**Hand-over after the visit to the jewellery chain**

The chain wants a man's wrist watch on a metal bracelet, in silver and gold, with the look of a sports timer but for everyday use. Its buyers want a calendar, not a stopwatch. It is a middle-priced watch: cost matters, but it must not feel cheap. Customers return bracelets at this price because they rattle and wear loose. Volume is 50,000 a year.

**It must show** hours, minutes, seconds, 24 hours, weekday and date, and the time in the dark. The fixed bezel carries a tachymeter scale from 400 to 60.

**Use**
- Keeps time within 20 seconds a month and runs two years between services.
- Weekday and date are each set by a fingertip, without a tool, with no more than 9 N.
- Water resistant to 3 bar: rain and washing, not swimming.
- Worn all day on sweating skin; the EU limit on nickel release applies.

**Size**
- Bezel 36 to 44 mm across; head no thicker than 13.5 mm, to go under a cuff.
- No stiff part longer than 60 mm, the width of the wrists it is sold for.
- No more than 165 g.
- Closed, at least 190 mm round the inside. It must open by at least 35 mm more to pass the hand.
- The sales counter must be able to adjust the length in steps of 2.5 mm or less, without new parts.
- The chain's own 21 mm straps must fit in place of the bracelet.

**Strength**
- The bracelet bears a pull of 100 N, with its clasp shut or open.
- A cuff that lifts the edge of the clasp with 10 N must not open it.

**The maker** is an ordinary watch factory. It has presses, lathes, mills, moulding, casting, sintering, laser work, plating, printing, polishing and assembly. The trade's usual suppliers provide movements, crystals, seals, straps and small hardware.

**Design reasoning**

**What the wrist and the water ask**

1. **Loads.** Water at 3 bar presses on about 750 mm² of glass: 0.3 × 750 = 225 N. On a 2 mm pusher stem it is 0.3 × 3.14 = 0.9 N. The bracelet sees 100 N, and the clasp's edge 10 N. Two years are 17,520 hours.

**Time and calendar in a 12 mm head**

2. **A bought quartz movement.** A mechanical one that drifts 5 s a day is 150 s out after a month, against the 20 s allowed. I take a 30 × 4.1 mm calibre with small hands for 24 hours, weekday and date. Its SR626SW cell holds 28 mAh, so it may draw 28 mAh / 17,520 h = 1.6 µA.

3. **Stack.** The back is 1.0 mm thick, the case 7.9 and the bezel 3.1: 12.0 mm in all. The hands lie at separate heights. Hour, minute and seconds hands pass with 0.35 mm between blades, but their coaxial pipes and rivets pass at only 0.1 mm.

4. **Dial.** It is 0.5 mm brass in black lacquer, keyed to the movement by two feet. Framed markers and both large hands hold luminous paste. Divisions alone don't tell Tuesday from Friday, so the small dials are pad-printed in white: seven day names, the odd dates, and the hours 6, 12, 18 and 24. A two-figure date 0.6 mm high is about 0.9 mm wide, and 1.3 mm lies free between the date's marks. The ink is too thin to be drawn in the model.

**Keeping 3 bar out**

5. **Case in 316 steel.** Plated brass is cheaper, but sweat attacks it wherever the plating wears through. The case is 39.4 mm across the round, under a 40 mm bezel. The 1.8 mm glass sits in a nylon ring squeezed 11%, and water presses it onto a ledge.

6. **A screwed back.** A snap back costs less, and water would push it home too. But it is prised open at each cell change, and its rim would also have to hold the movement's clamping force. My back has an M34 × 0.5 thread. It crushes twelve pips on an acetal casing ring by 0.15 mm, which clamps movement and dial with an estimated 100 N. The 0.7 mm O-ring lies in a 0.55 mm gap, squeezed 21%. A 20 degree cone leads it in.

7. **Pushers for weekday and date.** Sunk correctors are simpler to seal, but need a tool. Each pusher moves 1.0 mm: 0.2 mm idle, then 0.8 mm on the movement's corrector. Its spring has four working coils of 0.32 mm wire, so its rate is 70,000 × 0.32⁴ / (8 × 2.98³ × 4) = 0.87 N/mm. It gives 3.4 N at rest and 4.3 N pressed. The water's 0.9 N and a dry seal's 2.4 N together leave it only 0.1 N, so a dry pusher's return under water isn't shown and must be tried. Three coils of 0.35 mm wire would give 5.1 N pressed; with a dry seal and the corrector's 2.0 N that is 9.5 N, more than the 9 N allowed. All six coils stack to 1.9 mm, and the pressed spring is 2.3 mm long. O-rings on pushers and crown are squeezed 20%.

**A bracelet that stays tight**

8. **Solid links.** Folded links are lighter. But two 0.4 mm sheet edges on a 1.2 mm pin bear 100 / (2 × 0.4 × 1.2) = 104 MPa. A solid centre 9.2 mm wide bears 100 / (9.2 × 1.2) = 9 MPa, so it wears loose far more slowly. The price is mass.

9. **Three pieces a row.** The row next to the clasp, in each half, is one H-shaped piece instead. Gold centres are coated before pinning, so nothing is masked. One pin fixes the row; the hinge pin grips the side links and runs free in the centre of the row before. The bracelet tapers from 20.8 to 18.4 mm.

10. **End links pinned right across.** If only the centre pulled on the 1.5 mm lug bar, the bar would bend with at least 50 N × 5.9 mm = 295 N·mm, some 890 MPa even if it were solid, and a spring bar is a tube. Pinned cheeks bring the pull to the bar beside the lugs.

**A clasp that a cuff can't open**

11. **Two buttons, not a friction catch.** A catch that resists 10 N with half as much again needs 15 N from a fingernail, and weakens as it wears. Here two jaws reach 0.6 mm under the head of a stud. Each button moves 1.1 mm and takes 4.6 N at the end. A cuff's 10 N becomes about 18 N at the stud, by levers of 15.0 and 8.4 mm.

12. **Half-hard 304 for the leaves.** With the clasp open, the pull tries to straighten the bowed inner leaf: 100 × 3.5 / (17 × 0.7² / 6) + 8 = 260 MPa. Annealed strip yields at about 230, half-hard at about 760. The cover is annealed, because it is drawn. It bears 50 / (0.8 × 0.7) = 89 MPa at each bar tip.

13. **Length.** Five holes in the cover, 2 mm apart, share out one 10 mm link. Eight equal rows can be taken out.

**Making 50,000 a year**

- Case: forged near to shape, then turned, milled and drilled. The forging die pays at this volume, as lugs and crown guards would take much cutting from bar.
- Bezel, back, crown, pushers, tubes and stud: turned from bar or tube. Seal bores get lead-ins; the bezel's marks are V-shaped for a graver, and its figures are lasered 0.1 mm deep before the gold coat.
- Links and end links: milled from bar, with one section along the pin.
- Dial, rings, markers and hands: blanked from brass strip. The dial is then recessed and engraved, and printed once it is lacquered.
- Hour and minute pipes, dial feet: headed from brass wire, so no undercuts.
- Leaves and latch box: progressive dies. Buttons: blanked. Cover: formed first, then notched and pierced, so that its holes stay in place.
- Casing ring: moulded, with draft and slots open along the pull.
- Springs: coiled from stainless wire.
- Gold parts in steel: a 1 µm vacuum coat.
- Bought: movement with stem, cell, glass, gasket, O-rings, clips, spring bars, bracelet pins, small hand pipes, luminous paste.

**Putting it together**

1. Press the three tubes into the case. Fit each pusher with spring and O-ring, and clip it from inside.
2. Press in gasket, glass and bezel; leak-test the empty case.
3. Rivet hands to pipes. Solder the feet to the dial, lacquer and print it, then cement rings and markers and fill them.
4. Set dial and hands on the movement, and lower this into the case from behind.
5. Add the casing ring, then the crown with its stem, the cell and the back.
6. Pin up both bracelet halves and spring them between the lugs.
7. Build the latch, drop the cover over its buttons, add the leaves, and hinge the clasp to both halves.

**Check against the brief**

| Target | Verdict |
|---|---|
| Six displays | Met: hands and divisions, with printed day names and figures |
| Tachymeter 400 to 60 | Met: marks stand at 21,600/speed degrees. Marks alone would leave the speed to be guessed, so each arrow has its number beside it, 1.15 mm high |
| Read in the dark | To be tested |
| 20 s a month, two years | To be tested with the calibre, at 1.6 µA or less |
| Setting push up to 9 N | Met by calculation with greased seals, about 7.0 N. Not settled if a seal runs dry: 4.3 + 2.0 + 2.4 = 8.7 N rests on an estimated drag. The push must be measured with a dry seal, as only 0.3 N is left over |
| 3 bar | To be tested |
| Nickel release | To be tested |
| Bezel 36 to 44 mm | Met, 40 |
| Head up to 13.5 mm | Met, 12.0 |
| Stiff parts up to 60 mm | Met: head with end links 50.6, shut clasp about 53 |
| Up to 165 g | I aimed at 130 g; the estimate is nearer 147 g. To be weighed |
| Girth 190 mm or more | Estimated at 212; to be measured |
| Opens by 35 mm or more | Met: pin distances 35.7 + 20.5 + 24.0, less 39.0 when shut, give 41 mm in line, about 39 round a hand |
| Steps up to 2.5 mm | Met, 2 |
| 21 mm straps | Met, 21 mm between the lugs |
| Pull of 100 N | Leaves and cover hold by calculation. Pins, spring bars and stud are still to be worked out; then pull-test whole bracelets, with the clasp shut and open |
| Cuff, 10 N | Held by the jaws, not by friction; to be tested |
| No rattle or looseness | Open: hinge pins have 0.06 to 0.1 mm play, and the stud's plinth 0.6 mm in the latch box. Wear-test a bracelet; if it rattles, these gaps must shrink |
| Middle price | Not costed; before tooling, add up parts and labour, and ask the chain for its limit |

**Still open**
- The dial passes the pushers' tips with 0.05 mm to spare, which is awkward for a robot, and which tolerances can use up. Its flats must go 0.1 mm deeper; the flange still covers them.
- The minute hand's pipe has a short seat, about 0.3 mm. If it slips in a shock test, it must be longer, with the hands and glass set higher.
- Crown and tube are both stainless, so they rely on grease and the crown's coat. If they gall in a wear test, the tube needs a coat too.
- The large hands' unbalance must be agreed with the movement's supplier. Aluminium hands are the way out.

design.py (build123d, millimetres) builds the pieces and their assembly, and ends with product, the parts list, where each made piece names the folder of its shop programs. Its other words: bodies: what moves as one, the first standing still; joins: how the copies of a body hold; joints: a tree, each at 0 in the pose drawn; after: joints that move first; holds_by: the pair that keeps a setting, or hand, or load; flexible: thin and springy; stops: copies that meet at the end of a range; loops: pins that close a linkage; followers: pushed along until they touch; springs: their two ends; order: each copy with the way it comes from, and how far; show: about six seconds of the product at work; stands: false if it is held, hung or bolted down; limp: a chain's hinge; in_place: wound, tied or threaded where it sits; yearly: how many are made in a year; spec: the ratings, loads, sizes and flows of such a product; aside: pushed off its place meanwhile; tolerances: datums, sizes and fits that matter, by piece. Part 1 of 2:

FILE: design.py
"""Two-tone quartz calendar watch on a three-piece link bracelet."""

from math import acos, atan2, cos, degrees, hypot, radians, sin, tan

from build123d import *


CHAMFER, EDGE, THROUGH = 0.3, 0.15, 10  # lead-ins, broken edges, and the size of a cut that goes right through

# Case. In the head, y points to 12, x to the crown, and heights count from the case's underside.
CASE_R, CASE_H = 19.7, 7.9
LUG_GAP, LUG_Y, LUG_ANGLE = 21, 23.7, 20  # takes a 21 mm spring bar
SHOULDER_R, LUG_UNDER, LUG_END, LUG_BOW = 19.1, 0.8, (27, 4.2), 0.5  # side view
FLANK_BEVEL, TIP_R, TIP_Z, TIP_SLOPE = 0.3, 0.6, 3.5, 30  # a lug ends in a round corner and a facet
NOTCH_R, CORNER_R = 18.6, 1.3  # wall between the lugs and inside corners
GUARD = (17.5, 1.9), (23.1, 4.1), (17.5, 9)
NAIL_RELIEF = 3  # the guards are cut away so high, and a nail gets behind the crown
WINDOW_D = 30.6  # its flange carries the glass and covers the dial's edge
BORE_D, NECK_D, NECK_TOP, GLASS_SEAT_D, GLASS_Z = 33.5, 34.4, 10.2, 32.3, 8.9
DIAL_SEAT_D, DIAL_SEAT_Z = 32.1, 6.2  # centres the dial, and by its feet the movement

# Screw back, with its O-ring in the thread's relief
THREAD_D, THREAD_PITCH, THREAD_TOP = 34, 0.5, 2.6
BACK_D, BACK_T, BACK_RIM_T, BACK_FLAT_D = 36, 1, 0.6, 33
SPIGOT_H, SPIGOT_BORE, RELIEF_D, RELIEF_W = 2.55, 32, 33.2, 0.9
BACK_SEAL, SEAL_BORE = (33, 0.7), 34.3
MOUTH_L, MOUTH_ANGLE, MOUTH_R = 0.5, 20, 0.2  # the O-ring's lead-in, with both edges rounded (ISO 3601-2)
RELIEF_Z = 0.2  # a step keeps the O-ring beyond the lead-in
MOUTH_D, SEAL_Z, THREAD_Z = SEAL_BORE + 2 * MOUTH_L * tan(radians(MOUTH_ANGLE)), RELIEF_Z + RELIEF_W / 2, RELIEF_Z + RELIEF_W
KEY_SLOTS, KEY_R, KEY_W, KEY_DEPTH = 6, 17, 2.5, 0.5

# Bezel, its tachymeter scale, and glass
BEZEL_D, BEZEL_BORE, CREST_R = 40, 32, 16.6
BEZEL_H, BEZEL_LIP, BEZEL_SLOPE, BEZEL_FIT = 3.1, 2.4, 18, 0.06
SCALE_R, LINE_FROM, LINE_DEPTH = 16.9, 100, 0.15
ARROW_R, ARROW_W, ARROW_L = 17, 0.8, 0.9
LONG_TICK, SHORT_TICK, TICK_W, TICK_DEPTH = 1.2, 0.6, 0.25, 0.1
ARROW_SPEEDS = (400, 300, 240, 200, 180, 160, 140, 130, 120, 110, *range(LINE_FROM, 55, -5))
LONG_SPEEDS = (190, 170, 150, 135, 125, 115, 105)
SHORT_SPEEDS = [speed for speed in range(LINE_FROM, 60, -1) if speed % 5]
FIGURE_R, FIGURE_W, FIGURE_H, FIGURE_PITCH, FIGURE_LINE = 18.8, 0.5, 1, 0.85, 0.15  # width and height between the lines' middles
FIGURES = {  # the lines of each figure, in halves of its width and height
    "0": [[(-1, -1), (-1, 1), (1, 1), (1, -1), (-1, -1)]],
    "1": [[(0, -1), (0, 1), (-0.8, 0.5)]],
    "2": [[(-1, 1), (1, 1), (1, 0.2), (-1, -1), (1, -1)]],
    "3": [[(-1, 1), (1, 1), (1, -1), (-1, -1)], [(-0.4, 0), (0.8, 0)]],
    "4": [[(1, -0.4), (-1, -0.4), (0.5, 1), (0.5, -1)]],
    "5": [[(1, 1), (-1, 1), (-1, 0.1), (1, 0.1), (1, -1), (-1, -1)]],
    "6": [[(1, 1), (-1, 1), (-1, -1), (1, -1), (1, 0), (-0.8, 0)]],
    "7": [[(-1, 1), (1, 1), (-0.2, -1)]],
    "8": [[(-1, -1), (-1, 1), (1, 1), (1, -1), (-1, -1)], [(-0.8, 0), (0.8, 0)]],
    "9": [[(-1, -1), (1, -1), (1, 1), (-1, 1), (-1, 0), (0.8, 0)]]}
GLASS_D, GLASS_T, GLASS_BEVEL = 31.5, 1.8, 0.2
GLASS_LEAD, LEAD_ANGLE, GASKET_FIT = 0.25, 30, 0.05  # the gasket's 0.45 wall is squeezed by 11%

# Movement, cell and casing ring
MOVEMENT_D, MOVEMENT_Z, STEM_Z, DIAL_Z = 30, 1.9, 4.4, 6  # a 13 1/4 ligne calibre
HOUR_D, MINUTE_D, POST_D = 1.2, 0.7, 0.2  # the standard hand fitting 120/70/20
ARBOR_SEAT, ARBOR_PLAY, ARBOR_STEP, ARBOR_LEAD = 1.2, 0.04, 0.08, 0.04
STEM_D, STEM_PITCH, STEM_L, STEM_END = 0.9, 0.225, 8, 2  # tap 10 stem thread, ISO 1501 S0.9
TAP_END, STEM_PILOT, PILOT_END = 2.5, 0.7, 3.2
CORRECTOR_D, CORRECTOR_L, CORRECTOR_END, CORRECTOR_TRAVEL = 2.2, 2.5, -1.1, 1.2  # it steps its hand at 0.5
CELL_D, CELL_H, CELL_AT = 6.8, 2.6, (-7, 0)  # IEC SR626
CELL_CLIP, CELL_CATCH = (6, 2, 0.2), 0.6
RING_LIP_D, SKIRT_D, RING_TOP, RING_PLAY, RING_DRAFT = 27.5, 31.7, 5.8, 0.1, 0.5
RING_SLOT, SLOT_FLOOR, RING_FILLET, GATE_FLAT = 4, 2.5, 0.5, 0.4
RING_STEP = SPIGOT_H + 0.2  # the ring widens above the back's spigot
RING_LIFT, PIPS, PIP_H = 0.1, 12, 0.25  # the back crushes the pips' points, which clamp the works with some 100 N

# Dial
DIAL_D, DIAL_T, CENTRE_HOLE, POST_HOLE = 32, 0.5, 1.8, 1
DIAL_FLAT = 15.55  # two flats under the flange let the dial pass the pushers' tips
FOOT_D, FOOT_L, FOOT_HEAD_D, FOOT_HEAD_T, FEET = 0.8, 2, 1.8, 0.25, ((-7, 10), (5, -11))
FOOT_SPIGOT_D, FOOT_SPIGOT, FOOT_HOLE = 0.78, 0.2, 0.25
SEAT_DEPTH, CEMENT_GAP, CEMENT_KEY = 0.1, 0.03, 0.08  # seats of markers and rings
TRACK_R, MINUTE_TICK = 15, 1.1
MARKER_W, MARKER_RIM, MARKER_T = 1.6, 0.25, 0.3
MARKER_L, MARKER_POINT, SQUARE_L = 1.9, 0.8, 1.5
POINTED_HOURS, SQUARE_HOURS = (0, 1, 2, 4, 5, 7, 8, 10, 11), (3, 6, 9)
MARKER_KINDS = ((MARKER_L, MARKER_POINT), POINTED_HOURS), ((SQUARE_L, 0), SQUARE_HOURS)
SMALL_OFFSET, SMALL_TICK, DOT_D = 8.6, 0.7, 0.3
OUTER_RING_D, INNER_RING_D, RING_W, RING_T = 9.2, 6.5, 0.25, 0.2
RING_SEATS = (OUTER_RING_D, SEAT_DEPTH), (INNER_RING_D, 2 * SEAT_DEPTH)
BAND_R = (OUTER_RING_D + INNER_RING_D) / 4 - RING_W / 2
SMALL_DIALS = {"24 hours": (-SMALL_OFFSET, 0), "weekday": (SMALL_OFFSET, 0), "date": (0, -SMALL_OFFSET)}
WEEKDAY_STEP, DATE_STEP = 360 / 7, 360 / 31
SMALL_MARKS = {"24 hours": [30 * k for k in range(12) if k % 3], "weekday": [WEEKDAY_STEP * (day + 0.5) for day in range(7)],
               "date": [DATE_STEP * day for day in range(2, 31, 2)]}

# Hands: length, tail, width, point, hub, arbor
HOUR_HAND, MINUTE_HAND = (9.4, 3, 1.2, 0.8, 2.2, HOUR_D), (13.2, 3, 1.1, 0.8, 2, MINUTE_D)
SECONDS_HAND, SMALL_HAND = (13.2, 2.8, 0.3, 0.3, 1.6, POST_D), (3.3, 0, 0.5, 0.3, 1.3, POST_D)
HAND_T, THIN_HAND_T, HAND_TIP, FACET_DROP = 0.2, 0.15, 0.2, 0.1
HOUR_LUME, MINUTE_LUME, LUME_W = (4.8, 8.4), (6, 12), 0.4
WEIGHT_AT, WEIGHT_W, WEIGHT_RIM = 3.9, 2.7, 0.3
TIME, SECONDS_ANGLE = 22.14, 220
SMALL_Z, HOUR_Z, MINUTE_Z, SECONDS_Z = 6.7, 7.3, 7.85, 8.4  # each hand passes 0.35 over the one below

# Hand pipes: arbor, length under the hand, the hand's thickness
HOUR_PIPE, MINUTE_PIPE, SMALL_PIPE = (HOUR_D, 0.4, HAND_T), (MINUTE_D, 0.15, HAND_T), (POST_D, 0.15, THIN_HAND_T)
PIPE_FIT, PIPE_WALL, PIPE_NECK, RIVET_W, RIVET_T = 0.01, 0.2, 0.1, 0.3, 0.1

# Crown and pushers; lengths count outward from the tubes' inner ends. All O-rings are fitted with silicone grease.
CROWN_D, CROWN_UNDER, CROWN_SHOULDER, CROWN_TOP, CAP_D = 5.6, 3.5, 6.7, 7.2, 4.8
PUSHER_ANGLE, PUSHER_D, PUSHER_UNDER, PUSHER_TOP = 30, 3.8, 5.7, 7.2
COLLAR_D, COLLAR_SEAT, COLLAR_TOP, COLLAR_BORE = 5, 2, 5.9, 3.9
WAIST_D, WAIST_AT, WAIST_W = 4.5, 3.8, 0.5
CROWN_FLUTES, COLLAR_FLUTES, FLUTE_D, FLUTE_DEPTH = 10, 18, 1.5, 0.15
STROKE, PULL, SEAT_PLAY, SHAFT_PLAY = 1, 0.8, 0.2, 0.08
TUBE_END, TUBE_FIT, SHAFT_TIP, SEAL_W, SEAL_CORD = 16.5, 0.03, -0.9, 0.8, 0.5
TUBE_D, TUBE_BORE, GROOVE_D, SEAL_AT = 3, 2, 1.2, 1.7  # at the pushers, O-ring 1.2 x 0.5, which drags with 2.4 N when dry
CROWN_TUBE_D, CROWN_BORE, CROWN_GROOVE, CROWN_SEAL_AT = 3.5, 2.5, 1.7, 1  # at the crown, O-ring 1.7 x 0.5
TUBE_LEAD_ANGLE = 30  # the O-rings' lead-in to both kinds of tube
SHAFT_D, CROWN_SHAFT = TUBE_BORE - SHAFT_PLAY, CROWN_BORE - SHAFT_PLAY
FLANGE_D, FLANGE_SEAT, FLANGE_T = 4, 2.4, 1
CLIP_D, CLIP_BORE, CLIP_MOUTH, CLIP_T = 3, 1.2, 1, 0.3  # DIN 6799 size 1.2
CLIP_GROOVE = 0.5  # as wide as the narrowest blade
SPRING_D, SPRING_WIRE, SPRING_L, SPRING_FREE, SPRING_BORE = 3.3, 0.32, 3.3, 7.25, 3.5  # 4 working coils: 3.4 N at rest, 4.3 N pressed
TUBE_SEATS = ((0, CROWN_TUBE_D, CROWN_D + SEAT_PLAY, FLANGE_SEAT),
              *[(side * PUSHER_ANGLE, TUBE_D, COLLAR_D + SEAT_PLAY, COLLAR_SEAT) for side in (1, -1)])

# Bracelet
PITCH, LINK_R, LINK_T, LINK_GAP, SIDE_PLAY = 10, 1.4, 3.4, 0.2, 0.1
CENTRE_W, FIRST_W, SECOND_W, SIDE_W = 9.2, 5.7, 4.9, 4.5
LINK_BEVEL, NOSE_BEVEL = 0.4, 0.6
ROW_SLOPES = ((48, 61, 83, 97, 114, 131, 147), (33, 58, 89, 100, 113, 129, 146))  # from 12 and from 6
END_TOP, END_BOW = ((17.2, 7.6), (25.3, 3.9)), 0.55
FIRST_PIN, END_PIN, BAR_AT = (23.9, 2.2), (20.3, 2.2), (21, 4.3)
PIN_D, PIN_L, PIN_FIT, EYE_D = 1.2, 18, 0.04, 1.3
BAR_D, BAR_HOLE, BAR_TIP_D, BAR_TIP_HOLE, BAR_TIP_L = 1.5, 1.6, 0.8, 0.9, 0.8
SIDE_X, LINK_SPAN = CENTRE_W / 2 + SIDE_PLAY, PITCH - 2 * LINK_R - LINK_GAP
LINK_SWING, FIRST_SWING, COVER_SWING, LEAF_SWING = (-90, 90), (-20, 90), (-120, 9), (-160, 85)

# Holes through the links: diameter, y, z
SIDE_HOLES, CENTRE_HOLES = ((PIN_D, 0, 0), (PIN_D, PITCH / 2, 0)), ((EYE_D, 0, 0), (PIN_D, PITCH / 2, 0))
CHEEK_HOLES, CLASP_LINK_HOLES = ((BAR_HOLE, *BAR_AT), (PIN_D, *END_PIN)), ((PIN_D, 0, 0), (BAR_HOLE, LINK_SPAN, 0))
NOSE_HOLES = (*CHEEK_HOLES, (EYE_D, *FIRST_PIN))

# Fold-over clasp; places are angles about the centre of its bow
CLASP_R, LATCH_AT, STUD_SETBACK = 40, -26, 8.5
FOLD_LIFT, UNLATCH, FOLD_OPEN = 2, 8, 270  # the folding leaf shut, how far it turns to clear the stud, and in all
COVER_R, COVER_T, COVER_W, COVER_H, COVER_BEND, COVER_CORNER = 44, 0.7, 19, 6.2, 0.8, 0.8
COVER_END, ADJUST_HOLES = 35.5, 5  # the holes share out one link's length
LEAF_T, LEAF_LEG, CURL, CLASP_PIN, FOLD_EYE = 0.7, 2.7, 280, 1.5, 1.6
BASE_W, INSIDE_W, FORK_W, FORK_DEPTH = 17, COVER_W - 2 * SIDE_PLAY, 2 * SIDE_X, 1.9
INNER_BOW, FOLDING_BOW = (13, 28, 44), (LEAF_LEG, 30, 29.5)  # from pin to pin: a straight, then a bow's radius and angle, then a leg
INNER_LEAF, FOLDING_LEAF = (INNER_BOW, BASE_W, CLASP_PIN, 1), (FOLDING_BOW, INSIDE_W, FOLD_EYE, -1)  # bow, width, eye, side of the curls

# Its latch: two buttons, pressed together, draw their jaws from under the head of a stud
STUD_D, STUD_NECK, STUD_UNDER, STUD_EDGE = 2.8, 1.5, 2.3, 0.1
STUD_CONE, STUD_TIP, STUD_H = 1.1, 0.5, 4.1  # a lead-in of 30 degrees, and a point of 45
PLINTH_D, PLINTH_T, TAIL_D, TAIL_HOLE, TAIL_HEAD_D, TAIL_HEAD_T = 4.4, 0.5, 1.9, 2, 2.8, 0.3
BOX_T, BOX_SEAM, STUD_ROOM = 0.6, 0.2, 5  # the head has room to leave on an arc about the fold pin
BUTTON_T, BUTTON_STROKE, BUTTON_NECK, PAD_W, PAD_L, PAD_R = 1.5, 1.1, 5, 6.6, 1.8, 0.8
ARM_W, JAW_X, BUTTON_BODY = 1.8, 0.8, 4.6  # each jaw reaches 0.6 under the head
LATCH_SPRING_D, LATCH_WIRE, LATCH_SPRING_L, LATCH_FREE = 1.4, 0.2, 5.6, 6.8  # a button takes 1.6 N at rest, 4.6 N pressed
BOX_BAR = (STUD_ROOM + BAR_D) / 2 + ARM_W + SIDE_PLAY

UP = (Align.CENTER, Align.CENTER, Align.MIN)


def clock(angle, radius=0):
    """A place so many degrees clockwise from 12, with y pointing outward."""
    return Rot(0, 0, -angle) * Pos(0, radius)


def radial(angle):
    """The place of a tube in the case: z points outward, y to the glass."""
    return Rot(0, 0, angle) * Location(Plane((TUBE_END, 0, STEM_Z), x_dir=(0, 1, 0), z_dir=(1, 0, 0)))


def chain(half, slopes):
    """The place of each row's hinge pin in one half of the bracelet, and last the clasp's pin."""
    places, place = [], half * Pos(0, *FIRST_PIN)
    for before, slope in zip((0, *slopes), slopes):
        places.append(place * Rot(before - slope, 0, 0))
        place = places[-1] * Pos(0, PITCH)
    return [*places, places[-1] * Pos(0, LINK_SPAN)]


def on_clasp(angle):
    """A pin's place on the clasp's bow."""
    return Rot(-angle, 0, 0) * Pos(0, 0, CLASP_R)


def leaf_end(straight, radius, angle):
    """The place of a leaf's far pin."""
    return Pos(0, straight, -radius) * Rot(-angle, 0, 0) * Pos(0, LEAF_LEG, radius)


def reach_on_clasp(point, distance):
    """The angle at which the clasp's bow lies so far from a point."""
    return degrees(atan2(point.Y, point.Z) + acos((point.length**2 + CLASP_R**2 - distance**2) / (2 * point.length * CLASP_R)))


UPPER, LOWER = chain(clock(0), ROW_SLOPES[0]), chain(clock(180), ROW_SLOPES[1])
CLASP_CHORD = UPPER[-1].position - LOWER[-1].position
LEAF_PIN, LATCH = on_clasp(LATCH_AT) * Pos(0, -STUD_SETBACK), on_clasp(LATCH_AT) * Pos(0, 0, -CLASP_PIN / 2)
FOLD_PIN = LEAF_PIN * leaf_end(*INNER_BOW) * Rot(-FOLD_LIFT, 0, 180)
COVER_PIVOT, BUTTON_AXIS = FOLD_PIN * leaf_end(*FOLDING_BOW), LATCH * Pos(0, 0, BOX_T + BAR_HOLE / 2)
FIRST_HOLE = reach_on_clasp(LEAF_PIN.position, CLASP_CHORD.length)
CLASP_BARS = [on_clasp(FIRST_HOLE), COVER_PIVOT, *[BUTTON_AXIS * Pos(0, side * BOX_BAR) for side in (1, -1)]]
COVER_HOLES = CLASP_BARS + [on_clasp(FIRST_HOLE + degrees(k * PITCH / ADJUST_HOLES / CLASP_R)) for k in range(1, ADJUST_HOLES)]


# Features, added to the part that is being built
def boss(diameter, low, high, mode=Mode.ADD):
    with Locations((0, 0, low)):
        Cylinder(diameter / 2, high - low, align=UP, mode=mode)


def bore(diameter, low, high):
    boss(diameter, low, high, Mode.SUBTRACT)


def cross_holes(*holes):
    for diameter, y, z in holes:
        with Locations((0, y, z)):
            Cylinder(diameter / 2, 4 * THROUGH, rotation=(0, 90, 0), mode=Mode.SUBTRACT)


def groove(diameter, low, width):
    bore(TUBE_D, low, low + width)
    boss(diameter, low, low + width)


def seal_lead_in(diameter, mouth):
    length = EDGE / tan(radians(TUBE_LEAD_ANGLE))
    with Locations((0, 0, mouth - length)):
        Cone(diameter / 2, diameter / 2 + EDGE, length, align=UP, mode=Mode.SUBTRACT)


def flutes(count, diameter, low, high):
    with PolarLocations((diameter + FLUTE_D) / 2 - FLUTE_DEPTH, count, start_angle=90):
        bore(FLUTE_D, low, high)


def rims(part, diameter, *heights):
    """The round edges of this diameter at these heights."""
    circles = part.edges().filter_by(GeomType.CIRCLE).filter_by(lambda e: abs(2 * e.radius - diameter) < 0.01)
    return circles.filter_by(lambda e: any(abs(e.arc_center.Z - z) < 0.01 for z in heights))


def half_section(*corners):
    """What is revolved, as (radius, height) corners."""
    with BuildSketch(Plane.XZ) as half:
        Polygon(*corners, align=None)
    return half.sketch


def engraved(length=None):
    """What a 90 degree graver takes out: a tick of this length along y, or else a triangle."""
    with BuildPart() as cut:
        with BuildSketch(-Plane.XY):
            if length:
                SlotOverall(length, TICK_W, rotation=90)
            else:
                Polygon((ARROW_W / 2, 0), (-ARROW_W / 2, 0), (0, -ARROW_L), align=None)
        extrude(amount=TICK_DEPTH, taper=45)
        extrude(cut.faces().sort_by(Axis.Z)[-1], amount=TICK_DEPTH)
    return cut.part


def lasered(lines):
    """What a laser takes out for one figure."""
    with BuildPart() as figure:
        with BuildSketch(Plane.XY.offset(-TICK_DEPTH)):
            for line in lines:
                for (x1, y1), (x2, y2) in zip(line, line[1:]):
                    across, up = (x2 - x1) * FIGURE_W / 2, (y2 - y1) * FIGURE_H / 2
                    with Locations(((x1 + x2) * FIGURE_W / 4, (y1 + y2) * FIGURE_H / 4)):
                        SlotCenterToCenter(hypot(across, up), FIGURE_LINE, rotation=degrees(atan2(up, across)))
        extrude(amount=2 * TICK_DEPTH)
    return figure.part


# Case, bezel and back
def flank_x(y):
    """A lug's flank is tangent to the round of the case."""
    return CASE_R / cos(radians(LUG_ANGLE)) - y * tan(radians(LUG_ANGLE))


def case_outline():
    """Case, lugs and crown guards in plan."""
    foot_y = CASE_R * sin(radians(LUG_ANGLE))
    foot_x, tip_x = flank_x(foot_y), flank_x(LUG_Y)
    with BuildSketch() as plan:
        with BuildLine():
            CenterArc((0, 0), CASE_R, -LUG_ANGLE, 2 * LUG_ANGLE)
            CenterArc((0, 0), CASE_R, 180 - LUG_ANGLE, 2 * LUG_ANGLE)
            mirror(Polyline((foot_x, foot_y), (tip_x, LUG_Y), (-tip_x, LUG_Y), (-foot_x, foot_y)), Plane.XZ)
        make_face()
        fillet(plan.vertices().filter_by(lambda v: abs(v.Y) > CASE_R), TIP_R)
        Rectangle(LUG_GAP, 2 * LUG_Y, mode=Mode.SUBTRACT)
        Circle(NOTCH_R)
        mirror(Polygon(*GUARD, align=None), Plane.XZ)
        fillet(plan.vertices().group_by(Axis.X)[-1], TIP_R)
        fillet(plan.vertices().filter_by(lambda v: Vector(v).length < BEZEL_D / 2 and v.X > -tip_x), CORNER_R)
    return plan.sketch


def shoulder():
    """The curved top of lugs and guards, as radius and height."""
    with BuildLine() as curve:
        SagittaArc((SHOULDER_R, CASE_H), LUG_END, LUG_BOW)
    return curve.edge()

def outer_edges(case):
    """Where that top meets the flanks and the lugs' tips."""
    top = case.faces().filter_by(lambda f: f.geom_type in (GeomType.TORUS, GeomType.REVOLUTION))
    return top.edges().filter_by(lambda e: e.center().Z < CASE_H - 0.01 and abs(e.center().X) > LUG_GAP / 2 + CHAMFER)


def make_case():
    with BuildPart() as case:
        with BuildSketch(Plane.XZ):
            with BuildLine():
                Polyline(LUG_END, (LUG_END[0], LUG_UNDER), (SHOULDER_R, LUG_UNDER), (BACK_D / 2, 0), (0, 0), (0, NECK_TOP),
                         (NECK_D / 2, NECK_TOP), (NECK_D / 2, CASE_H), (SHOULDER_R, CASE_H))
                add(shoulder())
            make_face()
        revolve()
        extrude(case_outline(), amount=NECK_TOP, mode=Mode.INTERSECT)
        chamfer(outer_edges(case), FLANK_BEVEL)
        for angle in (0, 180):
            split(bisect_by=Plane(clock(angle, LUG_Y) * Pos(0, 0, TIP_Z) * Rot(90 + TIP_SLOPE, 0, 0)))
        bore(SEAL_BORE, 0, THREAD_Z)
        Cone(MOUTH_D / 2, SEAL_BORE / 2, MOUTH_L, align=UP, mode=Mode.SUBTRACT)
        fillet(rims(case, MOUTH_D, 0) + rims(case, SEAL_BORE, MOUTH_L), MOUTH_R)
        bore(THREAD_D, 0, THREAD_TOP)
        bore(BORE_D, 0, DIAL_SEAT_Z)
        bore(DIAL_SEAT_D, 0, DIAL_Z + DIAL_T)
        bore(WINDOW_D, 0, GLASS_Z)
        bore(GLASS_SEAT_D, GLASS_Z, NECK_TOP)
        chamfer(rims(case, NECK_D, NECK_TOP), CHAMFER)
        chamfer(rims(case, GLASS_SEAT_D, NECK_TOP), EDGE)
        for angle, tube_d, seat_d, seat in TUBE_SEATS:
            with Locations(radial(angle)):
                bore(tube_d, -THROUGH, seat)
                bore(seat_d, seat, THROUGH)
        with Locations((TUBE_END + FLANGE_SEAT, 0)):
            Box(THROUGH, 2 * THROUGH, NAIL_RELIEF, align=(Align.MIN, Align.CENTER, Align.MIN), mode=Mode.SUBTRACT)
        cross_holes(*[(BAR_TIP_HOLE, end * BAR_AT[0], BAR_AT[1]) for end in (1, -1)])  # drilled lugs
    return case.part


def tachymeter(speed):
    """Degrees that the seconds hand sweeps while one unit passes at this speed."""
    return 6 * 3600 / speed


def bezel_top(radius):
    return BEZEL_H - (radius - CREST_R) * tan(radians(BEZEL_SLOPE))


def on_bezel(angle, radius):
    return clock(angle, radius) * Pos(0, 0, bezel_top(radius)) * Rot(-BEZEL_SLOPE, 0, 0)


def figure_places(figure):
    """Wherever this figure stands in the numbers outside the arrows."""
    step = degrees(FIGURE_PITCH / FIGURE_R)
    return [on_bezel(tachymeter(speed) + (k - (len(str(speed)) - 1) / 2) * step, FIGURE_R)
            for speed in ARROW_SPEEDS for k, one in enumerate(str(speed)) if one == figure]

def bezel_face():
    """The bezel's visible side as (radius, height), from the glass round to the case."""
    return [(BEZEL_BORE / 2, BEZEL_H - CHAMFER), (CREST_R, BEZEL_H), (CASE_R, bezel_top(CASE_R)),
            (BEZEL_D / 2, bezel_top(CASE_R) - CHAMFER), (BEZEL_D / 2, CHAMFER), (CASE_R, 0)]


def make_bezel():
    floor = bezel_top(SCALE_R) - LINE_DEPTH
    line = half_section((SCALE_R, floor), (SCALE_R + TICK_W, floor + TICK_W), (SCALE_R - TICK_W, floor + TICK_W))
    figures = [(lasered(lines), figure_places(figure)) for figure, lines in FIGURES.items()]
    with BuildPart() as bezel:
        revolve(half_section(*bezel_face(), (BEZEL_BORE / 2, 0)))
        bore(NECK_D - BEZEL_FIT, 0, BEZEL_LIP)
        chamfer(rims(bezel, NECK_D - BEZEL_FIT, 0), CHAMFER)
        revolve(line.rotate(Axis.Z, 90), revolution_arc=360 - tachymeter(LINE_FROM), mode=Mode.SUBTRACT)
        with Locations([on_bezel(tachymeter(speed), ARROW_R) for speed in ARROW_SPEEDS]):
            add(engraved(), mode=Mode.SUBTRACT)
        for speeds, length in ((LONG_SPEEDS, LONG_TICK), (SHORT_SPEEDS, SHORT_TICK)):
            with Locations([on_bezel(tachymeter(speed), SCALE_R + length / 2) for speed in speeds]):
                add(engraved(length), mode=Mode.SUBTRACT)
        for figure, places in figures:
            with Locations(places):
                add(figure, mode=Mode.SUBTRACT)
    return bezel.part


def make_case_back():
    with BuildPart() as back:
        revolve(half_section((0, -BACK_T), (BACK_FLAT_D / 2, -BACK_T), (BACK_D / 2, -BACK_RIM_T), (BACK_D / 2, 0), (0, 0)))
        boss(THREAD_D, 0, RELIEF_Z)
        boss(RELIEF_D, RELIEF_Z, THREAD_Z)
        boss(THREAD_D, THREAD_Z, SPIGOT_H)
        bore(SPIGOT_BORE, 0, SPIGOT_H)
        chamfer(rims(back, THREAD_D, SPIGOT_H), CHAMFER)
        with BuildSketch(Plane.XY.offset(-BACK_T)):
            with PolarLocations(KEY_R + KEY_W, KEY_SLOTS):
                SlotCenterToCenter(2 * KEY_W, KEY_W)
        extrude(amount=KEY_DEPTH, mode=Mode.SUBTRACT)
    return back.part


def make_casing_ring():
    """Stands on the back, and clamps movement and dial against the case's flange."""
    skirt, outer, inner = SKIRT_D / 2, (BORE_D - RING_PLAY) / 2, (MOVEMENT_D + RING_PLAY) / 2
    lean = tan(radians(RING_DRAFT))
    with BuildPart() as ring:
        revolve(half_section((RING_LIP_D / 2, RING_LIFT), (skirt - lean * RING_STEP, RING_LIFT), (skirt, RING_STEP), (outer, RING_STEP),
                             (outer - lean * (RING_TOP - RING_STEP), RING_TOP), (inner + lean * (RING_TOP - MOVEMENT_Z), RING_TOP),
                             (inner, MOVEMENT_Z), (RING_LIP_D / 2 + lean * MOVEMENT_Z, MOVEMENT_Z)))
        fillet(rims(ring, 2 * inner, MOVEMENT_Z) + rims(ring, SKIRT_D, RING_STEP), RING_FILLET)
        for angle, *_ in TUBE_SEATS:
            with BuildSketch(Plane(radial(angle))) as slot:
                with Locations((0, SLOT_FLOOR - STEM_Z)):
                    Trapezoid(RING_SLOT, THROUGH, 90 + 2 * RING_DRAFT, align=(Align.CENTER, Align.MIN))
                fillet(slot.vertices().group_by(Axis.Y)[0], 2 * RING_FILLET)
            extrude(amount=RING_SLOT, both=True, mode=Mode.SUBTRACT)
        split(bisect_by=Plane((GATE_FLAT - outer, 0, RING_STEP), z_dir=(1, 0, -lean)))
        with Locations((0, 0, RING_LIFT - PIP_H)), PolarLocations(MOVEMENT_D / 2, PIPS):
            Cone(0, PIP_H, PIP_H, align=UP)
    return ring.part


# Dial and hands
def dial_blank():
    with BuildPart() as blank:
        boss(DIAL_D, 0, DIAL_T)
        Hole(CENTRE_HOLE / 2)
        with Locations(*SMALL_DIALS.values()):
            Hole(POST_HOLE / 2)
        with Locations([clock(90 + side * PUSHER_ANGLE, DIAL_FLAT + THROUGH / 2) for side in (1, -1)]):
            Box(THROUGH, THROUGH, THROUGH, mode=Mode.SUBTRACT)
    return blank.part


def small_marks(name):
    return [Pos(*SMALL_DIALS[name], -SEAT_DEPTH) * clock(angle, BAND_R) for angle in SMALL_MARKS[name]]


def marker_outline(length, point, play=0):
    """The outer end lies at y = 0."""
    with BuildSketch() as outline:
        Rectangle(MARKER_W, length, align=(Align.CENTER, Align.MAX))
        if point:
            Polygon((MARKER_W / 2, -length), (-MARKER_W / 2, -length), (0, -length - point), align=None)
        if play:
            offset(amount=play, kind=Kind.INTERSECTION)
    return outline.sketch


def marker_seats(hours):
    return [clock(30 * hour, TRACK_R) * Pos(0, 0, -SEAT_DEPTH) for hour in hours]


def ring_seat(diameter, depth):
    """A recess that centres a ring, with a groove under the ring for its cement."""
    wall, key = diameter / 2 + CEMENT_GAP, (diameter - RING_W) / 2
    with BuildPart() as recess:
        revolve(half_section((0, -depth), (key - CEMENT_KEY, -depth), (key, -depth - CEMENT_KEY), (key + CEMENT_KEY, -depth),
                             (wall, -depth), (wall, 0), (0, 0)))
    return recess.part


def make_dial():
    minute_tick, small_tick = engraved(MINUTE_TICK), engraved(SMALL_TICK)
    pockets = [(extrude(marker_outline(*sizes, CEMENT_GAP), SEAT_DEPTH, taper=-45), hours) for sizes, hours in MARKER_KINDS]
    with BuildPart() as dial:
        add(dial_blank())
        with Locations(*FEET):
            bore(FOOT_D, 0, FOOT_HOLE)
        with Locations((0, 0, DIAL_T)):
            for seat in RING_SEATS:
                with Locations(*SMALL_DIALS.values()):
                    add(ring_seat(*seat), mode=Mode.SUBTRACT)
            for pocket, hours in pockets:
                with Locations(marker_seats(hours)):
                    add(pocket, mode=Mode.SUBTRACT)
            with Locations([clock(6 * minute, TRACK_R - MINUTE_TICK / 2) for minute in range(60) if minute % 5]):
                add(minute_tick, mode=Mode.SUBTRACT)
            with Locations(small_marks("24 hours") + small_marks("date")):
                add(small_tick, mode=Mode.SUBTRACT)
            with Locations(small_marks("weekday")):
                Cone(0, DOT_D, DOT_D, mode=Mode.SUBTRACT)
    return dial.part


def make_dial_foot():
    """Its spigot finds its place in the dial, and its collar is soldered on."""
    with BuildPart() as foot:
        boss(FOOT_D, -FOOT_L, 0)
        boss(FOOT_SPIGOT_D, 0, FOOT_SPIGOT)
        boss(FOOT_HEAD_D, -FOOT_HEAD_T, 0)
        chamfer(rims(foot, FOOT_D, -FOOT_L), EDGE)
    return foot.part


def plain_round(diameter, low, high, hole=0):
    with BuildPart() as part:
        boss(diameter, low, high)
        if hole:
            bore(hole, low, high)
    return part.part


def make_outer_dial_ring():
    return plain_round(OUTER_RING_D, 0, RING_T, OUTER_RING_D - 2 * RING_W)


def make_inner_dial_ring():
    return plain_round(INNER_RING_D, 0, RING_T, INNER_RING_D - 2 * RING_W)


def marker(length, point):
    """A frame round its luminous fill."""
    with BuildPart() as frame:
        with BuildSketch():
            add(marker_outline(length, point))
            with Locations((0, -length / 2)):
                Rectangle(MARKER_W - 2 * MARKER_RIM, length - 2 * MARKER_RIM, mode=Mode.SUBTRACT)
        extrude(amount=MARKER_T)
    return frame.part


def make_pointed_marker():
    return marker(MARKER_L, MARKER_POINT)


def make_square_marker():
    return marker(SQUARE_L, 0)


def flat_hand(length, tail, width, point, hub, arbor, thickness=HAND_T, lume=None, weight=False):
    with BuildPart() as hand:
        with BuildSketch():
            edge = [(width / 2, -tail), (width / 2, length - point), (HAND_TIP / 2, length)]
            Polygon(*edge, *[(-x, y) for x, y in reversed(edge)], align=None)
            Circle(hub / 2)
            Circle(arbor / 2 + PIPE_NECK, mode=Mode.SUBTRACT)
            if lume:
                with Locations((0, sum(lume) / 2)):
                    Rectangle(LUME_W, lume[1] - lume[0], mode=Mode.SUBTRACT)
            if weight:
                with Locations((0, -WEIGHT_AT)):
                    Rectangle(WEIGHT_W, WEIGHT_W)
                    Rectangle(WEIGHT_W - 2 * WEIGHT_RIM, WEIGHT_W - 2 * WEIGHT_RIM, mode=Mode.SUBTRACT)
        extrude(amount=thickness)
    return hand.part


def faceted_hand(sizes, lume):
    """Blade and tail fall away to both edges from a flat as wide as the luminous strip."""
    length, tail, width, _, hub, _ = sizes
    with BuildPart() as hand:
        add(flat_hand(*sizes, lume=lume))
        for way_out, reach in ((1, length), (-1, tail)):
            with BuildSketch(Plane.XZ.offset(-way_out * hub / 2)):
                mirror(Polygon((LUME_W / 2, HAND_T), (width / 2, HAND_T - FACET_DROP), (width / 2, HAND_T), align=None), Plane.YZ)
            extrude(amount=reach, dir=(0, way_out, 0), mode=Mode.SUBTRACT)
    return hand.part


def make_hour_hand():
    return faceted_hand(HOUR_HAND, HOUR_LUME)


def make_minute_hand():
    return faceted_hand(MINUTE_HAND, MINUTE_LUME)


def make_seconds_hand():
    return flat_hand(*SECONDS_HAND, THIN_HAND_T, weight=True)


def make_small_hand():
    return flat_hand(*SMALL_HAND, THIN_HAND_T)


def hand_pipe(arbor, length, hand_t, riveted=True):
    """Pressed onto an arbor, down to its shoulder; its neck is riveted over the hand."""
    neck, head = arbor + 2 * PIPE_NECK, arbor + 2 * RIVET_W
    with BuildPart() as pipe:
        boss(arbor + 2 * PIPE_WALL, -length, 0)
        boss(neck, 0, hand_t)
        if riveted:
            boss(head, hand_t, hand_t + RIVET_T)
        else:
            boss(neck, hand_t, hand_t + RIVET_T * (head**2 - arbor**2) / (neck**2 - arbor**2))
        Hole((arbor - PIPE_FIT) / 2)
    return pipe.part


def make_hour_pipe():
    return hand_pipe(*HOUR_PIPE)


def make_minute_pipe():
    return hand_pipe(*MINUTE_PIPE)


# Crown and pushers
def make_crown():
    with BuildPart() as crown:
        boss(CROWN_SHAFT, 0, CROWN_UNDER)
        boss(CROWN_D, CROWN_UNDER, CROWN_SHOULDER)
        boss(CAP_D, CROWN_SHOULDER, CROWN_TOP)
        chamfer(rims(crown, CROWN_D, CROWN_UNDER, CROWN_SHOULDER), CHAMFER)
        chamfer(rims(crown, CROWN_SHAFT, 0), EDGE)
        fillet(rims(crown, CAP_D, CROWN_TOP), CHAMFER)
        groove(CROWN_GROOVE, CROWN_SEAL_AT - SEAL_W / 2, SEAL_W)
        flutes(CROWN_FLUTES, CROWN_D, CROWN_UNDER, CROWN_TOP)
        bore(STEM_PILOT, 0, PILOT_END)
        bore(STEM_D, 0, TAP_END)
    return crown.part


def make_crown_tube():
    with BuildPart() as tube:
        boss(CROWN_TUBE_D + TUBE_FIT, 0, FLANGE_SEAT)
        boss(FLANGE_D, FLANGE_SEAT, FLANGE_SEAT + FLANGE_T)
        Hole(CROWN_BORE / 2)
        chamfer(rims(tube, CROWN_TUBE_D + TUBE_FIT, 0), CHAMFER)
        seal_lead_in(CROWN_BORE, FLANGE_SEAT + FLANGE_T)
    return tube.part


def make_pusher_tube():
    with BuildPart() as tube:
        boss(TUBE_D + TUBE_FIT, 0, COLLAR_SEAT)
        boss(COLLAR_D, COLLAR_SEAT, WAIST_AT)
        boss(WAIST_D, WAIST_AT, WAIST_AT + WAIST_W)
        boss(COLLAR_D, WAIST_AT + WAIST_W, COLLAR_TOP)
        Hole(TUBE_BORE / 2)
        bore(SPRING_BORE, PUSHER_UNDER - SPRING_L, COLLAR_TOP)
        bore(COLLAR_BORE, PUSHER_UNDER - STROKE, COLLAR_TOP)  # its floor stops the head
        chamfer(rims(tube, TUBE_D + TUBE_FIT, 0) + rims(tube, COLLAR_D, COLLAR_TOP), CHAMFER)
        seal_lead_in(TUBE_BORE, PUSHER_UNDER - SPRING_L)
        flutes(COLLAR_FLUTES, COLLAR_D, WAIST_AT + WAIST_W, COLLAR_TOP)
    return tube.part


def make_pusher():
    with BuildPart() as pusher:
        boss(SHAFT_D, SHAFT_TIP, PUSHER_UNDER)
        boss(PUSHER_D, PUSHER_UNDER, PUSHER_TOP)
        chamfer(rims(pusher, SHAFT_D, SHAFT_TIP) + rims(pusher, PUSHER_D, PUSHER_TOP), EDGE)
        groove(GROOVE_D, SEAL_AT - SEAL_W / 2, SEAL_W)
        groove(CLIP_BORE, -CLIP_T, CLIP_GROOVE)
    return pusher.part


def make_pusher_spring():
    return plain_round(SPRING_D, 0, SPRING_L, SPRING_D - 2 * SPRING_WIRE)


# Bracelet, of solid links
def link_section():
    """Two bowed faces between round ends, the first of them about the origin."""
    belly = LINK_T / 2 - LINK_R
    bow_r = LINK_R + (LINK_SPAN**2 / 4 + belly**2) / (2 * belly)
    with BuildSketch(Plane.YZ) as lens:
        with Locations((LINK_SPAN / 2, LINK_T / 2 - bow_r)):
            Circle(bow_r)
        with Locations((LINK_SPAN / 2, bow_r - LINK_T / 2)):
            Circle(bow_r, mode=Mode.INTERSECT)
        fillet(lens.vertices(), LINK_R)
    return lens.sketch


def outer_flank(near_w, far_w):
    return Plane(((near_w + far_w) / 2, LINK_SPAN / 2), z_dir=(PITCH - LINK_GAP, near_w - far_w))


def side_link(near_w, far_w):
    """Alike on both faces, so that one piece serves left and right."""
    with BuildPart() as link:
        extrude(link_section(), amount=THROUGH)
        split(bisect_by=outer_flank(near_w, far_w), keep=Keep.BOTTOM)
        chamfer(link.faces().sort_by(Axis.X)[-1].edges(), LINK_BEVEL)
        cross_holes(*SIDE_HOLES)
    return link.part


def make_first_side_link():
    return side_link(FIRST_W, SECOND_W)


def make_second_side_link():
    return side_link(SECOND_W, SIDE_W)


def make_side_link():
    return side_link(SIDE_W, SIDE_W)


def make_centre_link():
    with BuildPart() as link:
        extrude(link_section(), amount=CENTRE_W / 2, both=True)
        cross_holes(*CENTRE_HOLES)
    return link.part

def make_clasp_link():
    """An H in one piece, which takes the pull from a centre link out to the cover's walls."""
    with BuildPart() as link:
        extrude(link_section(), amount=INSIDE_W / 2, both=True)
        with Locations((0, 0), (0, LINK_SPAN)):
            Box(FORK_W, 2 * FORK_DEPTH, THROUGH, mode=Mode.SUBTRACT)
        cross_holes(*CLASP_LINK_HOLES)
    return link.part


def end_section(nose):
    """An end link from the side: the centre has a nose for the first pin, a cheek a cove for the side link."""
    (back, _), (front, _) = END_TOP
    under, cove = FIRST_PIN[1] - LINK_R, LINK_R + LINK_GAP
    with BuildSketch(Plane.YZ) as side:
        with BuildLine():
            SagittaArc(*END_TOP, END_BOW)
            Polyline(END_TOP[1], (front, under), (back, under), END_TOP[0])
        make_face()
        if nose:
            fillet(side.vertices().group_by(Axis.X)[-1], LINK_R)
        else:
            with Locations(FIRST_PIN):
                Circle(cove, mode=Mode.SUBTRACT)
                Rectangle(2 * cove, THROUGH, align=(Align.CENTER, Align.MAX), mode=Mode.SUBTRACT)
                Rectangle(THROUGH, THROUGH, align=(Align.MIN, Align.CENTER), mode=Mode.SUBTRACT)
    return side.sketch


def end_piece(left, right, nose=False):
    with BuildPart() as end:
        extrude(Pos(left, 0, 0) * end_section(nose), amount=right - left, dir=(1, 0, 0))
        bore(2 * (NOTCH_R + SIDE_PLAY), 0, CASE_H)  # lies against the case, so that it can't turn
        cross_holes(*NOSE_HOLES if nose else CHEEK_HOLES)
        if nose:
            with BuildSketch():
                with Locations([(x, END_TOP[1][0]) for x in (left, right)]):
                    RegularPolygon(NOSE_BEVEL, 4)
            extrude(amount=CASE_H, mode=Mode.SUBTRACT)
    return end.part


def make_end_centre():
    return end_piece(-CENTRE_W / 2, CENTRE_W / 2, nose=True)


def make_right_end_cheek():
    return end_piece(SIDE_X, SIDE_X + FIRST_W)


def make_left_end_cheek():
    return end_piece(-SIDE_X - FIRST_W, -SIDE_X)


# Clasp
def leaf(bow, width, eye_d, outward):
    """A strip bowed to the wrist, with a curl at each end; the first, about the origin, is a tongue."""
    (straight, radius, angle), mid = bow, (eye_d + LEAF_T) / 2
    with BuildPart() as strip:
        with BuildSketch(Plane.YZ):
            with BuildLine():
                flat = Line((0, -outward * mid), (straight, -outward * mid))
                arc = JernArc(flat @ 1, flat % 1, radius - outward * mid, -angle)
                leg = PolarLine(arc @ 1, LEAF_LEG, -angle)
                JernArc(leg @ 1, leg % 1, mid, outward * CURL)
                JernArc(flat @ 0, -(flat % 0), mid, -outward * CURL)
            trace(line_width=LEAF_T)
        extrude(amount=width / 2, both=True)
        with GridLocations(CENTRE_W + THROUGH, 0, 2, 1):
            Box(THROUGH, 2 * FORK_DEPTH, THROUGH, mode=Mode.SUBTRACT)
    return strip.part


def make_inner_leaf():
    """Lies on the wrist, and carries the stud on its flat."""
    with BuildPart() as inner:
        add(leaf(*INNER_LEAF))
        with Locations(leaf_end(*INNER_BOW)):
            Box(FORK_W, 2 * FORK_DEPTH, THROUGH, mode=Mode.SUBTRACT)
        with Locations((0, STUD_SETBACK)):
            Hole(TAIL_HOLE / 2)
    return inner.part


def make_folding_leaf():
    return leaf(*FOLDING_LEAF)

def stud_head():
    """The head as (radius, height), from its point to its underside."""
    rim, brow = STUD_D / 2, STUD_UNDER + 2 * STUD_EDGE
    return [(STUD_TIP / 2, STUD_H), (STUD_NECK / 2, brow + STUD_CONE), (rim, brow), (rim, brow - STUD_EDGE), (rim - STUD_EDGE, STUD_UNDER)]


def make_clasp_stud(riveted=True):
    """Its plinth stands in the floor of the latch box, and takes the bracelet's pull; its head holds the clasp shut."""
    with BuildPart() as stud:
        revolve(half_section((0, STUD_H), *stud_head(), (0, STUD_UNDER)))
        boss(STUD_NECK, 0, STUD_UNDER)
        boss(PLINTH_D, 0, PLINTH_T)
        chamfer(rims(stud, PLINTH_D, PLINTH_T), STUD_EDGE)
        if riveted:
            boss(TAIL_D, -LEAF_T, 0)
            boss(TAIL_HEAD_D, -LEAF_T - TAIL_HEAD_T, -LEAF_T)
        else:
            boss(TAIL_D, -LEAF_T - TAIL_HEAD_T * (TAIL_HEAD_D / TAIL_D) ** 2, 0)
    return stud.part


def make_latch_box():
    """A flat sleeve, folded round the two bars that hang it in the cover and guide the buttons."""
    with BuildPart() as box:
        with BuildSketch(Plane.YZ):
            SlotCenterToCenter(2 * BOX_BAR, BAR_HOLE + 2 * BOX_T)
            SlotCenterToCenter(2 * BOX_BAR, BAR_HOLE, mode=Mode.SUBTRACT)
        extrude(amount=INSIDE_W / 2, both=True)
        Box(INSIDE_W, BOX_SEAM, THROUGH, align=UP, mode=Mode.SUBTRACT)
        Hole(STUD_ROOM / 2)
    return box.part


def make_clasp_button():
    """An arm reaches past the stud to the jaw. The cover's wall stops the body one way and the pad the other."""
    wall, from_left = COVER_W / 2, (Align.MIN, Align.CENTER)
    with BuildPart() as button:
        with BuildSketch() as plan:
            with Locations((wall - BUTTON_BODY, 0)):
                Rectangle(BUTTON_BODY, STUD_ROOM + 2 * ARM_W, align=from_left)
            with Locations((wall, 0)):
                Rectangle(COVER_T + BUTTON_STROKE, BUTTON_NECK, align=from_left)
            with Locations((wall + COVER_T + BUTTON_STROKE, 0)):
                Rectangle(PAD_L, PAD_W, align=from_left)
            with Locations((-JAW_X - ARM_W, STUD_ROOM / 2)):
                Rectangle(wall, ARM_W, align=Align.MIN)
                Rectangle(ARM_W, STUD_ROOM - LINK_GAP, align=(Align.MIN, Align.MAX))
            with Locations((JAW_X + ARM_W, 0)):
                Rectangle(LATCH_SPRING_L, ARM_W, align=from_left, mode=Mode.SUBTRACT)
            fillet(plan.vertices().sort_by(Axis.X)[:-2], EDGE)
            fillet(plan.vertices().sort_by(Axis.X)[-2:], PAD_R)
        extrude(amount=BUTTON_T / 2, both=True)
    return button.part


def make_latch_spring():
    return plain_round(LATCH_SPRING_D, 0, LATCH_SPRING_L, LATCH_SPRING_D - 2 * LATCH_WIRE)


def cover_form(grow, depth, end=COVER_END):
    """The room inside the clasp's cover, grown by so much all round."""
    with BuildPart() as form:
        with BuildSketch(Plane.XZ.rotated((-end, 0, 0))) as channel:
            with Locations((0, COVER_R + grow)):
                Rectangle(COVER_W + 2 * grow, depth, align=(Align.CENTER, Align.MAX))
            fillet(channel.vertices().group_by(Axis.Y)[-1], COVER_BEND + grow)
        revolve(axis=Axis.X, revolution_arc=2 * end)
    return form.part


def make_clasp_cover():
    with BuildPart() as cover:
        add(cover_form(COVER_T, COVER_H))
        add(cover_form(0, COVER_H), mode=Mode.SUBTRACT)
        with Locations(BUTTON_AXIS * Pos(0, 0, BUTTON_T / 2 + LINK_GAP - THROUGH)):
            Box(2 * COVER_W, BUTTON_NECK + 2 * LINK_GAP, THROUGH, align=UP, mode=Mode.SUBTRACT)
        fillet(cover.edges().filter_by(Axis.X).filter_by(lambda e: hypot(e.center().Y, e.center().Z) < CLASP_R), COVER_CORNER)
        cross_holes(*[(BAR_TIP_HOLE, place.position.Y, place.position.Z) for place in COVER_HOLES])
    return cover.part


# Bought parts
def make_glass():
    with BuildPart() as glass:
        boss(GLASS_D, GLASS_LEAD, GLASS_T)
        extrude(glass.faces().sort_by(Axis.Z)[0], GLASS_LEAD, taper=LEAD_ANGLE)
        chamfer(rims(glass, GLASS_D, GLASS_T), GLASS_BEVEL)
    return glass.part


def make_movement():
    """Its circuit, motor, wheels, calendar stars and the stem's detent lie inside."""
    with BuildPart() as movement:
        boss(MOVEMENT_D, MOVEMENT_Z, DIAL_Z)
        chamfer(rims(movement, MOVEMENT_D, MOVEMENT_Z), RING_FILLET)
        arbor_bearing(HOUR_D)
        with Locations(*SMALL_DIALS.values()):
            arbor_bearing(POST_D)
        with Locations(*FEET):
            bore(FOOT_D + SHAFT_PLAY, MOVEMENT_Z, DIAL_Z)
            bore(1.5 * FOOT_HEAD_D, DIAL_Z - 2 * FOOT_HEAD_T, DIAL_Z)
        with Locations(CELL_AT):
            bore(CELL_D + SHAFT_PLAY, MOVEMENT_Z, MOVEMENT_Z + CELL_H)  # the minus contact is its floor
        with Locations(radial(0)):
            bore(STEM_D + SHAFT_PLAY, STEM_END - STEM_L, 0)
        with Locations(radial(PUSHER_ANGLE), radial(-PUSHER_ANGLE)):
            bore(CORRECTOR_D + SHAFT_PLAY, CORRECTOR_END - CORRECTOR_L - CORRECTOR_TRAVEL, 0)
    return movement.part


def arbor_bearing(fitting):
    bore(fitting + 2 * ARBOR_STEP + ARBOR_PLAY, DIAL_Z - ARBOR_SEAT, GLASS_Z)


def make_arbor(hand_z, pipe, round_about=0):
    """Its end has a lead-in, and a shoulder that sets the hand's height."""
    fitting, length, hand_t = pipe
    with BuildPart() as arbor:
        boss(fitting + 2 * ARBOR_STEP, DIAL_Z - ARBOR_SEAT, hand_z - length)
        boss(fitting, hand_z - length, hand_z + hand_t)
        chamfer(rims(arbor, fitting, hand_z + hand_t), ARBOR_LEAD)
        if round_about:
            arbor_bearing(round_about)
    return arbor.part


def make_small_pipe():
    """The closed pipe of a seconds or small hand, as riveted."""
    post, length, hand_t = SMALL_PIPE
    with BuildPart() as pipe:
        add(hand_pipe(*SMALL_PIPE))
        boss(post, hand_t, hand_t + RIVET_T)
        bore(post - PIPE_FIT / 2, -length, hand_t)
    return pipe.part


def make_cell_clip():
    """The movement's plus contact, which springs over the cell's edge."""
    with BuildPart() as clip:
        with Locations((CELL_D / 2 - CELL_CATCH, 0)):
            Box(*CELL_CLIP, align=(Align.MIN, Align.CENTER, Align.MAX))
    return clip.part


def make_lume(width, start, end, thickness):
    """Luminous paste, set hard in a window, by which the watch is read in the dark."""
    with BuildPart() as lume:
        with Locations((0, (start + end) / 2)):
            Box(width, end - start, thickness, align=UP)
    return lume.part


def make_o_ring(inside, cord):
    with BuildPart() as ring:
        Torus((inside + cord) / 2, cord / 2)
    return ring.part


def make_pusher_clip():
    with BuildPart() as clip:
        with BuildSketch():
            Circle(CLIP_D / 2)
            Circle(CLIP_BORE / 2, mode=Mode.SUBTRACT)
            Rectangle(CLIP_MOUTH, CLIP_D, align=(Align.CENTER, Align.MIN), mode=Mode.SUBTRACT)
        extrude(amount=CLIP_T)
    return clip.part


def make_spring_bar(diameter, span, tip):
    """Its tips push in against a spring, and jump out into their holes."""
    with BuildPart() as bar:
        Cylinder(diameter / 2, span)
        Cylinder(BAR_TIP_D / 2, span + 2 * tip)
    return bar.part


# Places: the dial faces the viewer, and the closed bracelet loops behind it.
HEAD_HEIGHT = LINK_T / 2 - min((row * Pos(0, PITCH - LINK_SPAN / 2)).position.Y for row in LOWER)
HEAD = Pos(0, 0, HEAD_HEIGHT) * Rot(90, 0, 0)
FACE = HEAD * Pos(0, 0, DIAL_Z + DIAL_T)
POINTED_MARKERS, SQUARE_MARKERS = ([FACE * place for place in marker_seats(hours)] for _, hours in MARKER_KINDS)
HOUR, MINUTE = HEAD * Pos(0, 0, HOUR_Z) * clock(30 * TIME), HEAD * Pos(0, 0, MINUTE_Z) * clock(360 * TIME)
SECONDS = HEAD * Pos(0, 0, SECONDS_Z) * clock(SECONDS_ANGLE)
SMALL_HANDS = [HEAD * Pos(*centre, SMALL_Z) * clock(angle) for centre, angle in zip(SMALL_DIALS.values(), (15 * TIME, 0, 0))]
CROWN, *PUSHERS = [HEAD * radial(angle) for angle, *_ in TUBE_SEATS]
HALVES = [HEAD, HEAD * clock(180)]
ROWS, PER_HALF = [HEAD * row for row in UPPER[:-1] + LOWER[:-1]], len(ROW_SLOPES[0])
CLASP_ROWS, PINNED_ROWS = ROWS[PER_HALF - 1::PER_HALF], ROWS[:PER_HALF - 1] + ROWS[PER_HALF:-1]
SIDES, ACROSS = [Pos(SIDE_X, 0, 0), Pos(-SIDE_X, 0, 0) * Rot(0, 180, 0)], Rot(0, 90, 0)
CLASP_SPAN = CLASP_BARS[0].position - LEAF_PIN.position
CLASP_TILT = degrees(atan2(CLASP_CHORD.Z, CLASP_CHORD.Y) + atan2(CLASP_SPAN.Z, CLASP_SPAN.Y))
CLASP = HEAD * Pos(LOWER[-1].position) * Rot(CLASP_TILT, 180, 0) * Pos(-LEAF_PIN.position)
BUTTONS = [CLASP * BUTTON_AXIS * clock(angle) for angle in (0, 180)]
LATCH_SPRINGS = [place * Pos(JAW_X + ARM_W, 0) * ACROSS for place in BUTTONS]

if __name__ == "__main__":
    gasket = plain_round(GLASS_SEAT_D + GASKET_FIT, 0, NECK_TOP - GLASS_Z, GLASS_D - GASKET_FIT)
    pointed_marker, square_marker = make_pointed_marker(), make_square_marker()
    long_lume, square_lume = (make_lume(MARKER_W - 2 * MARKER_RIM, MARKER_RIM - n, -MARKER_RIM, MARKER_T) for n in (MARKER_L, SQUARE_L))
    outer_ring, inner_ring, dial_foot = make_outer_dial_ring(), make_inner_dial_ring(), make_dial_foot()
    small_arbor, small_hand, small_pipe = make_arbor(SMALL_Z, SMALL_PIPE), make_small_hand(), make_small_pipe()
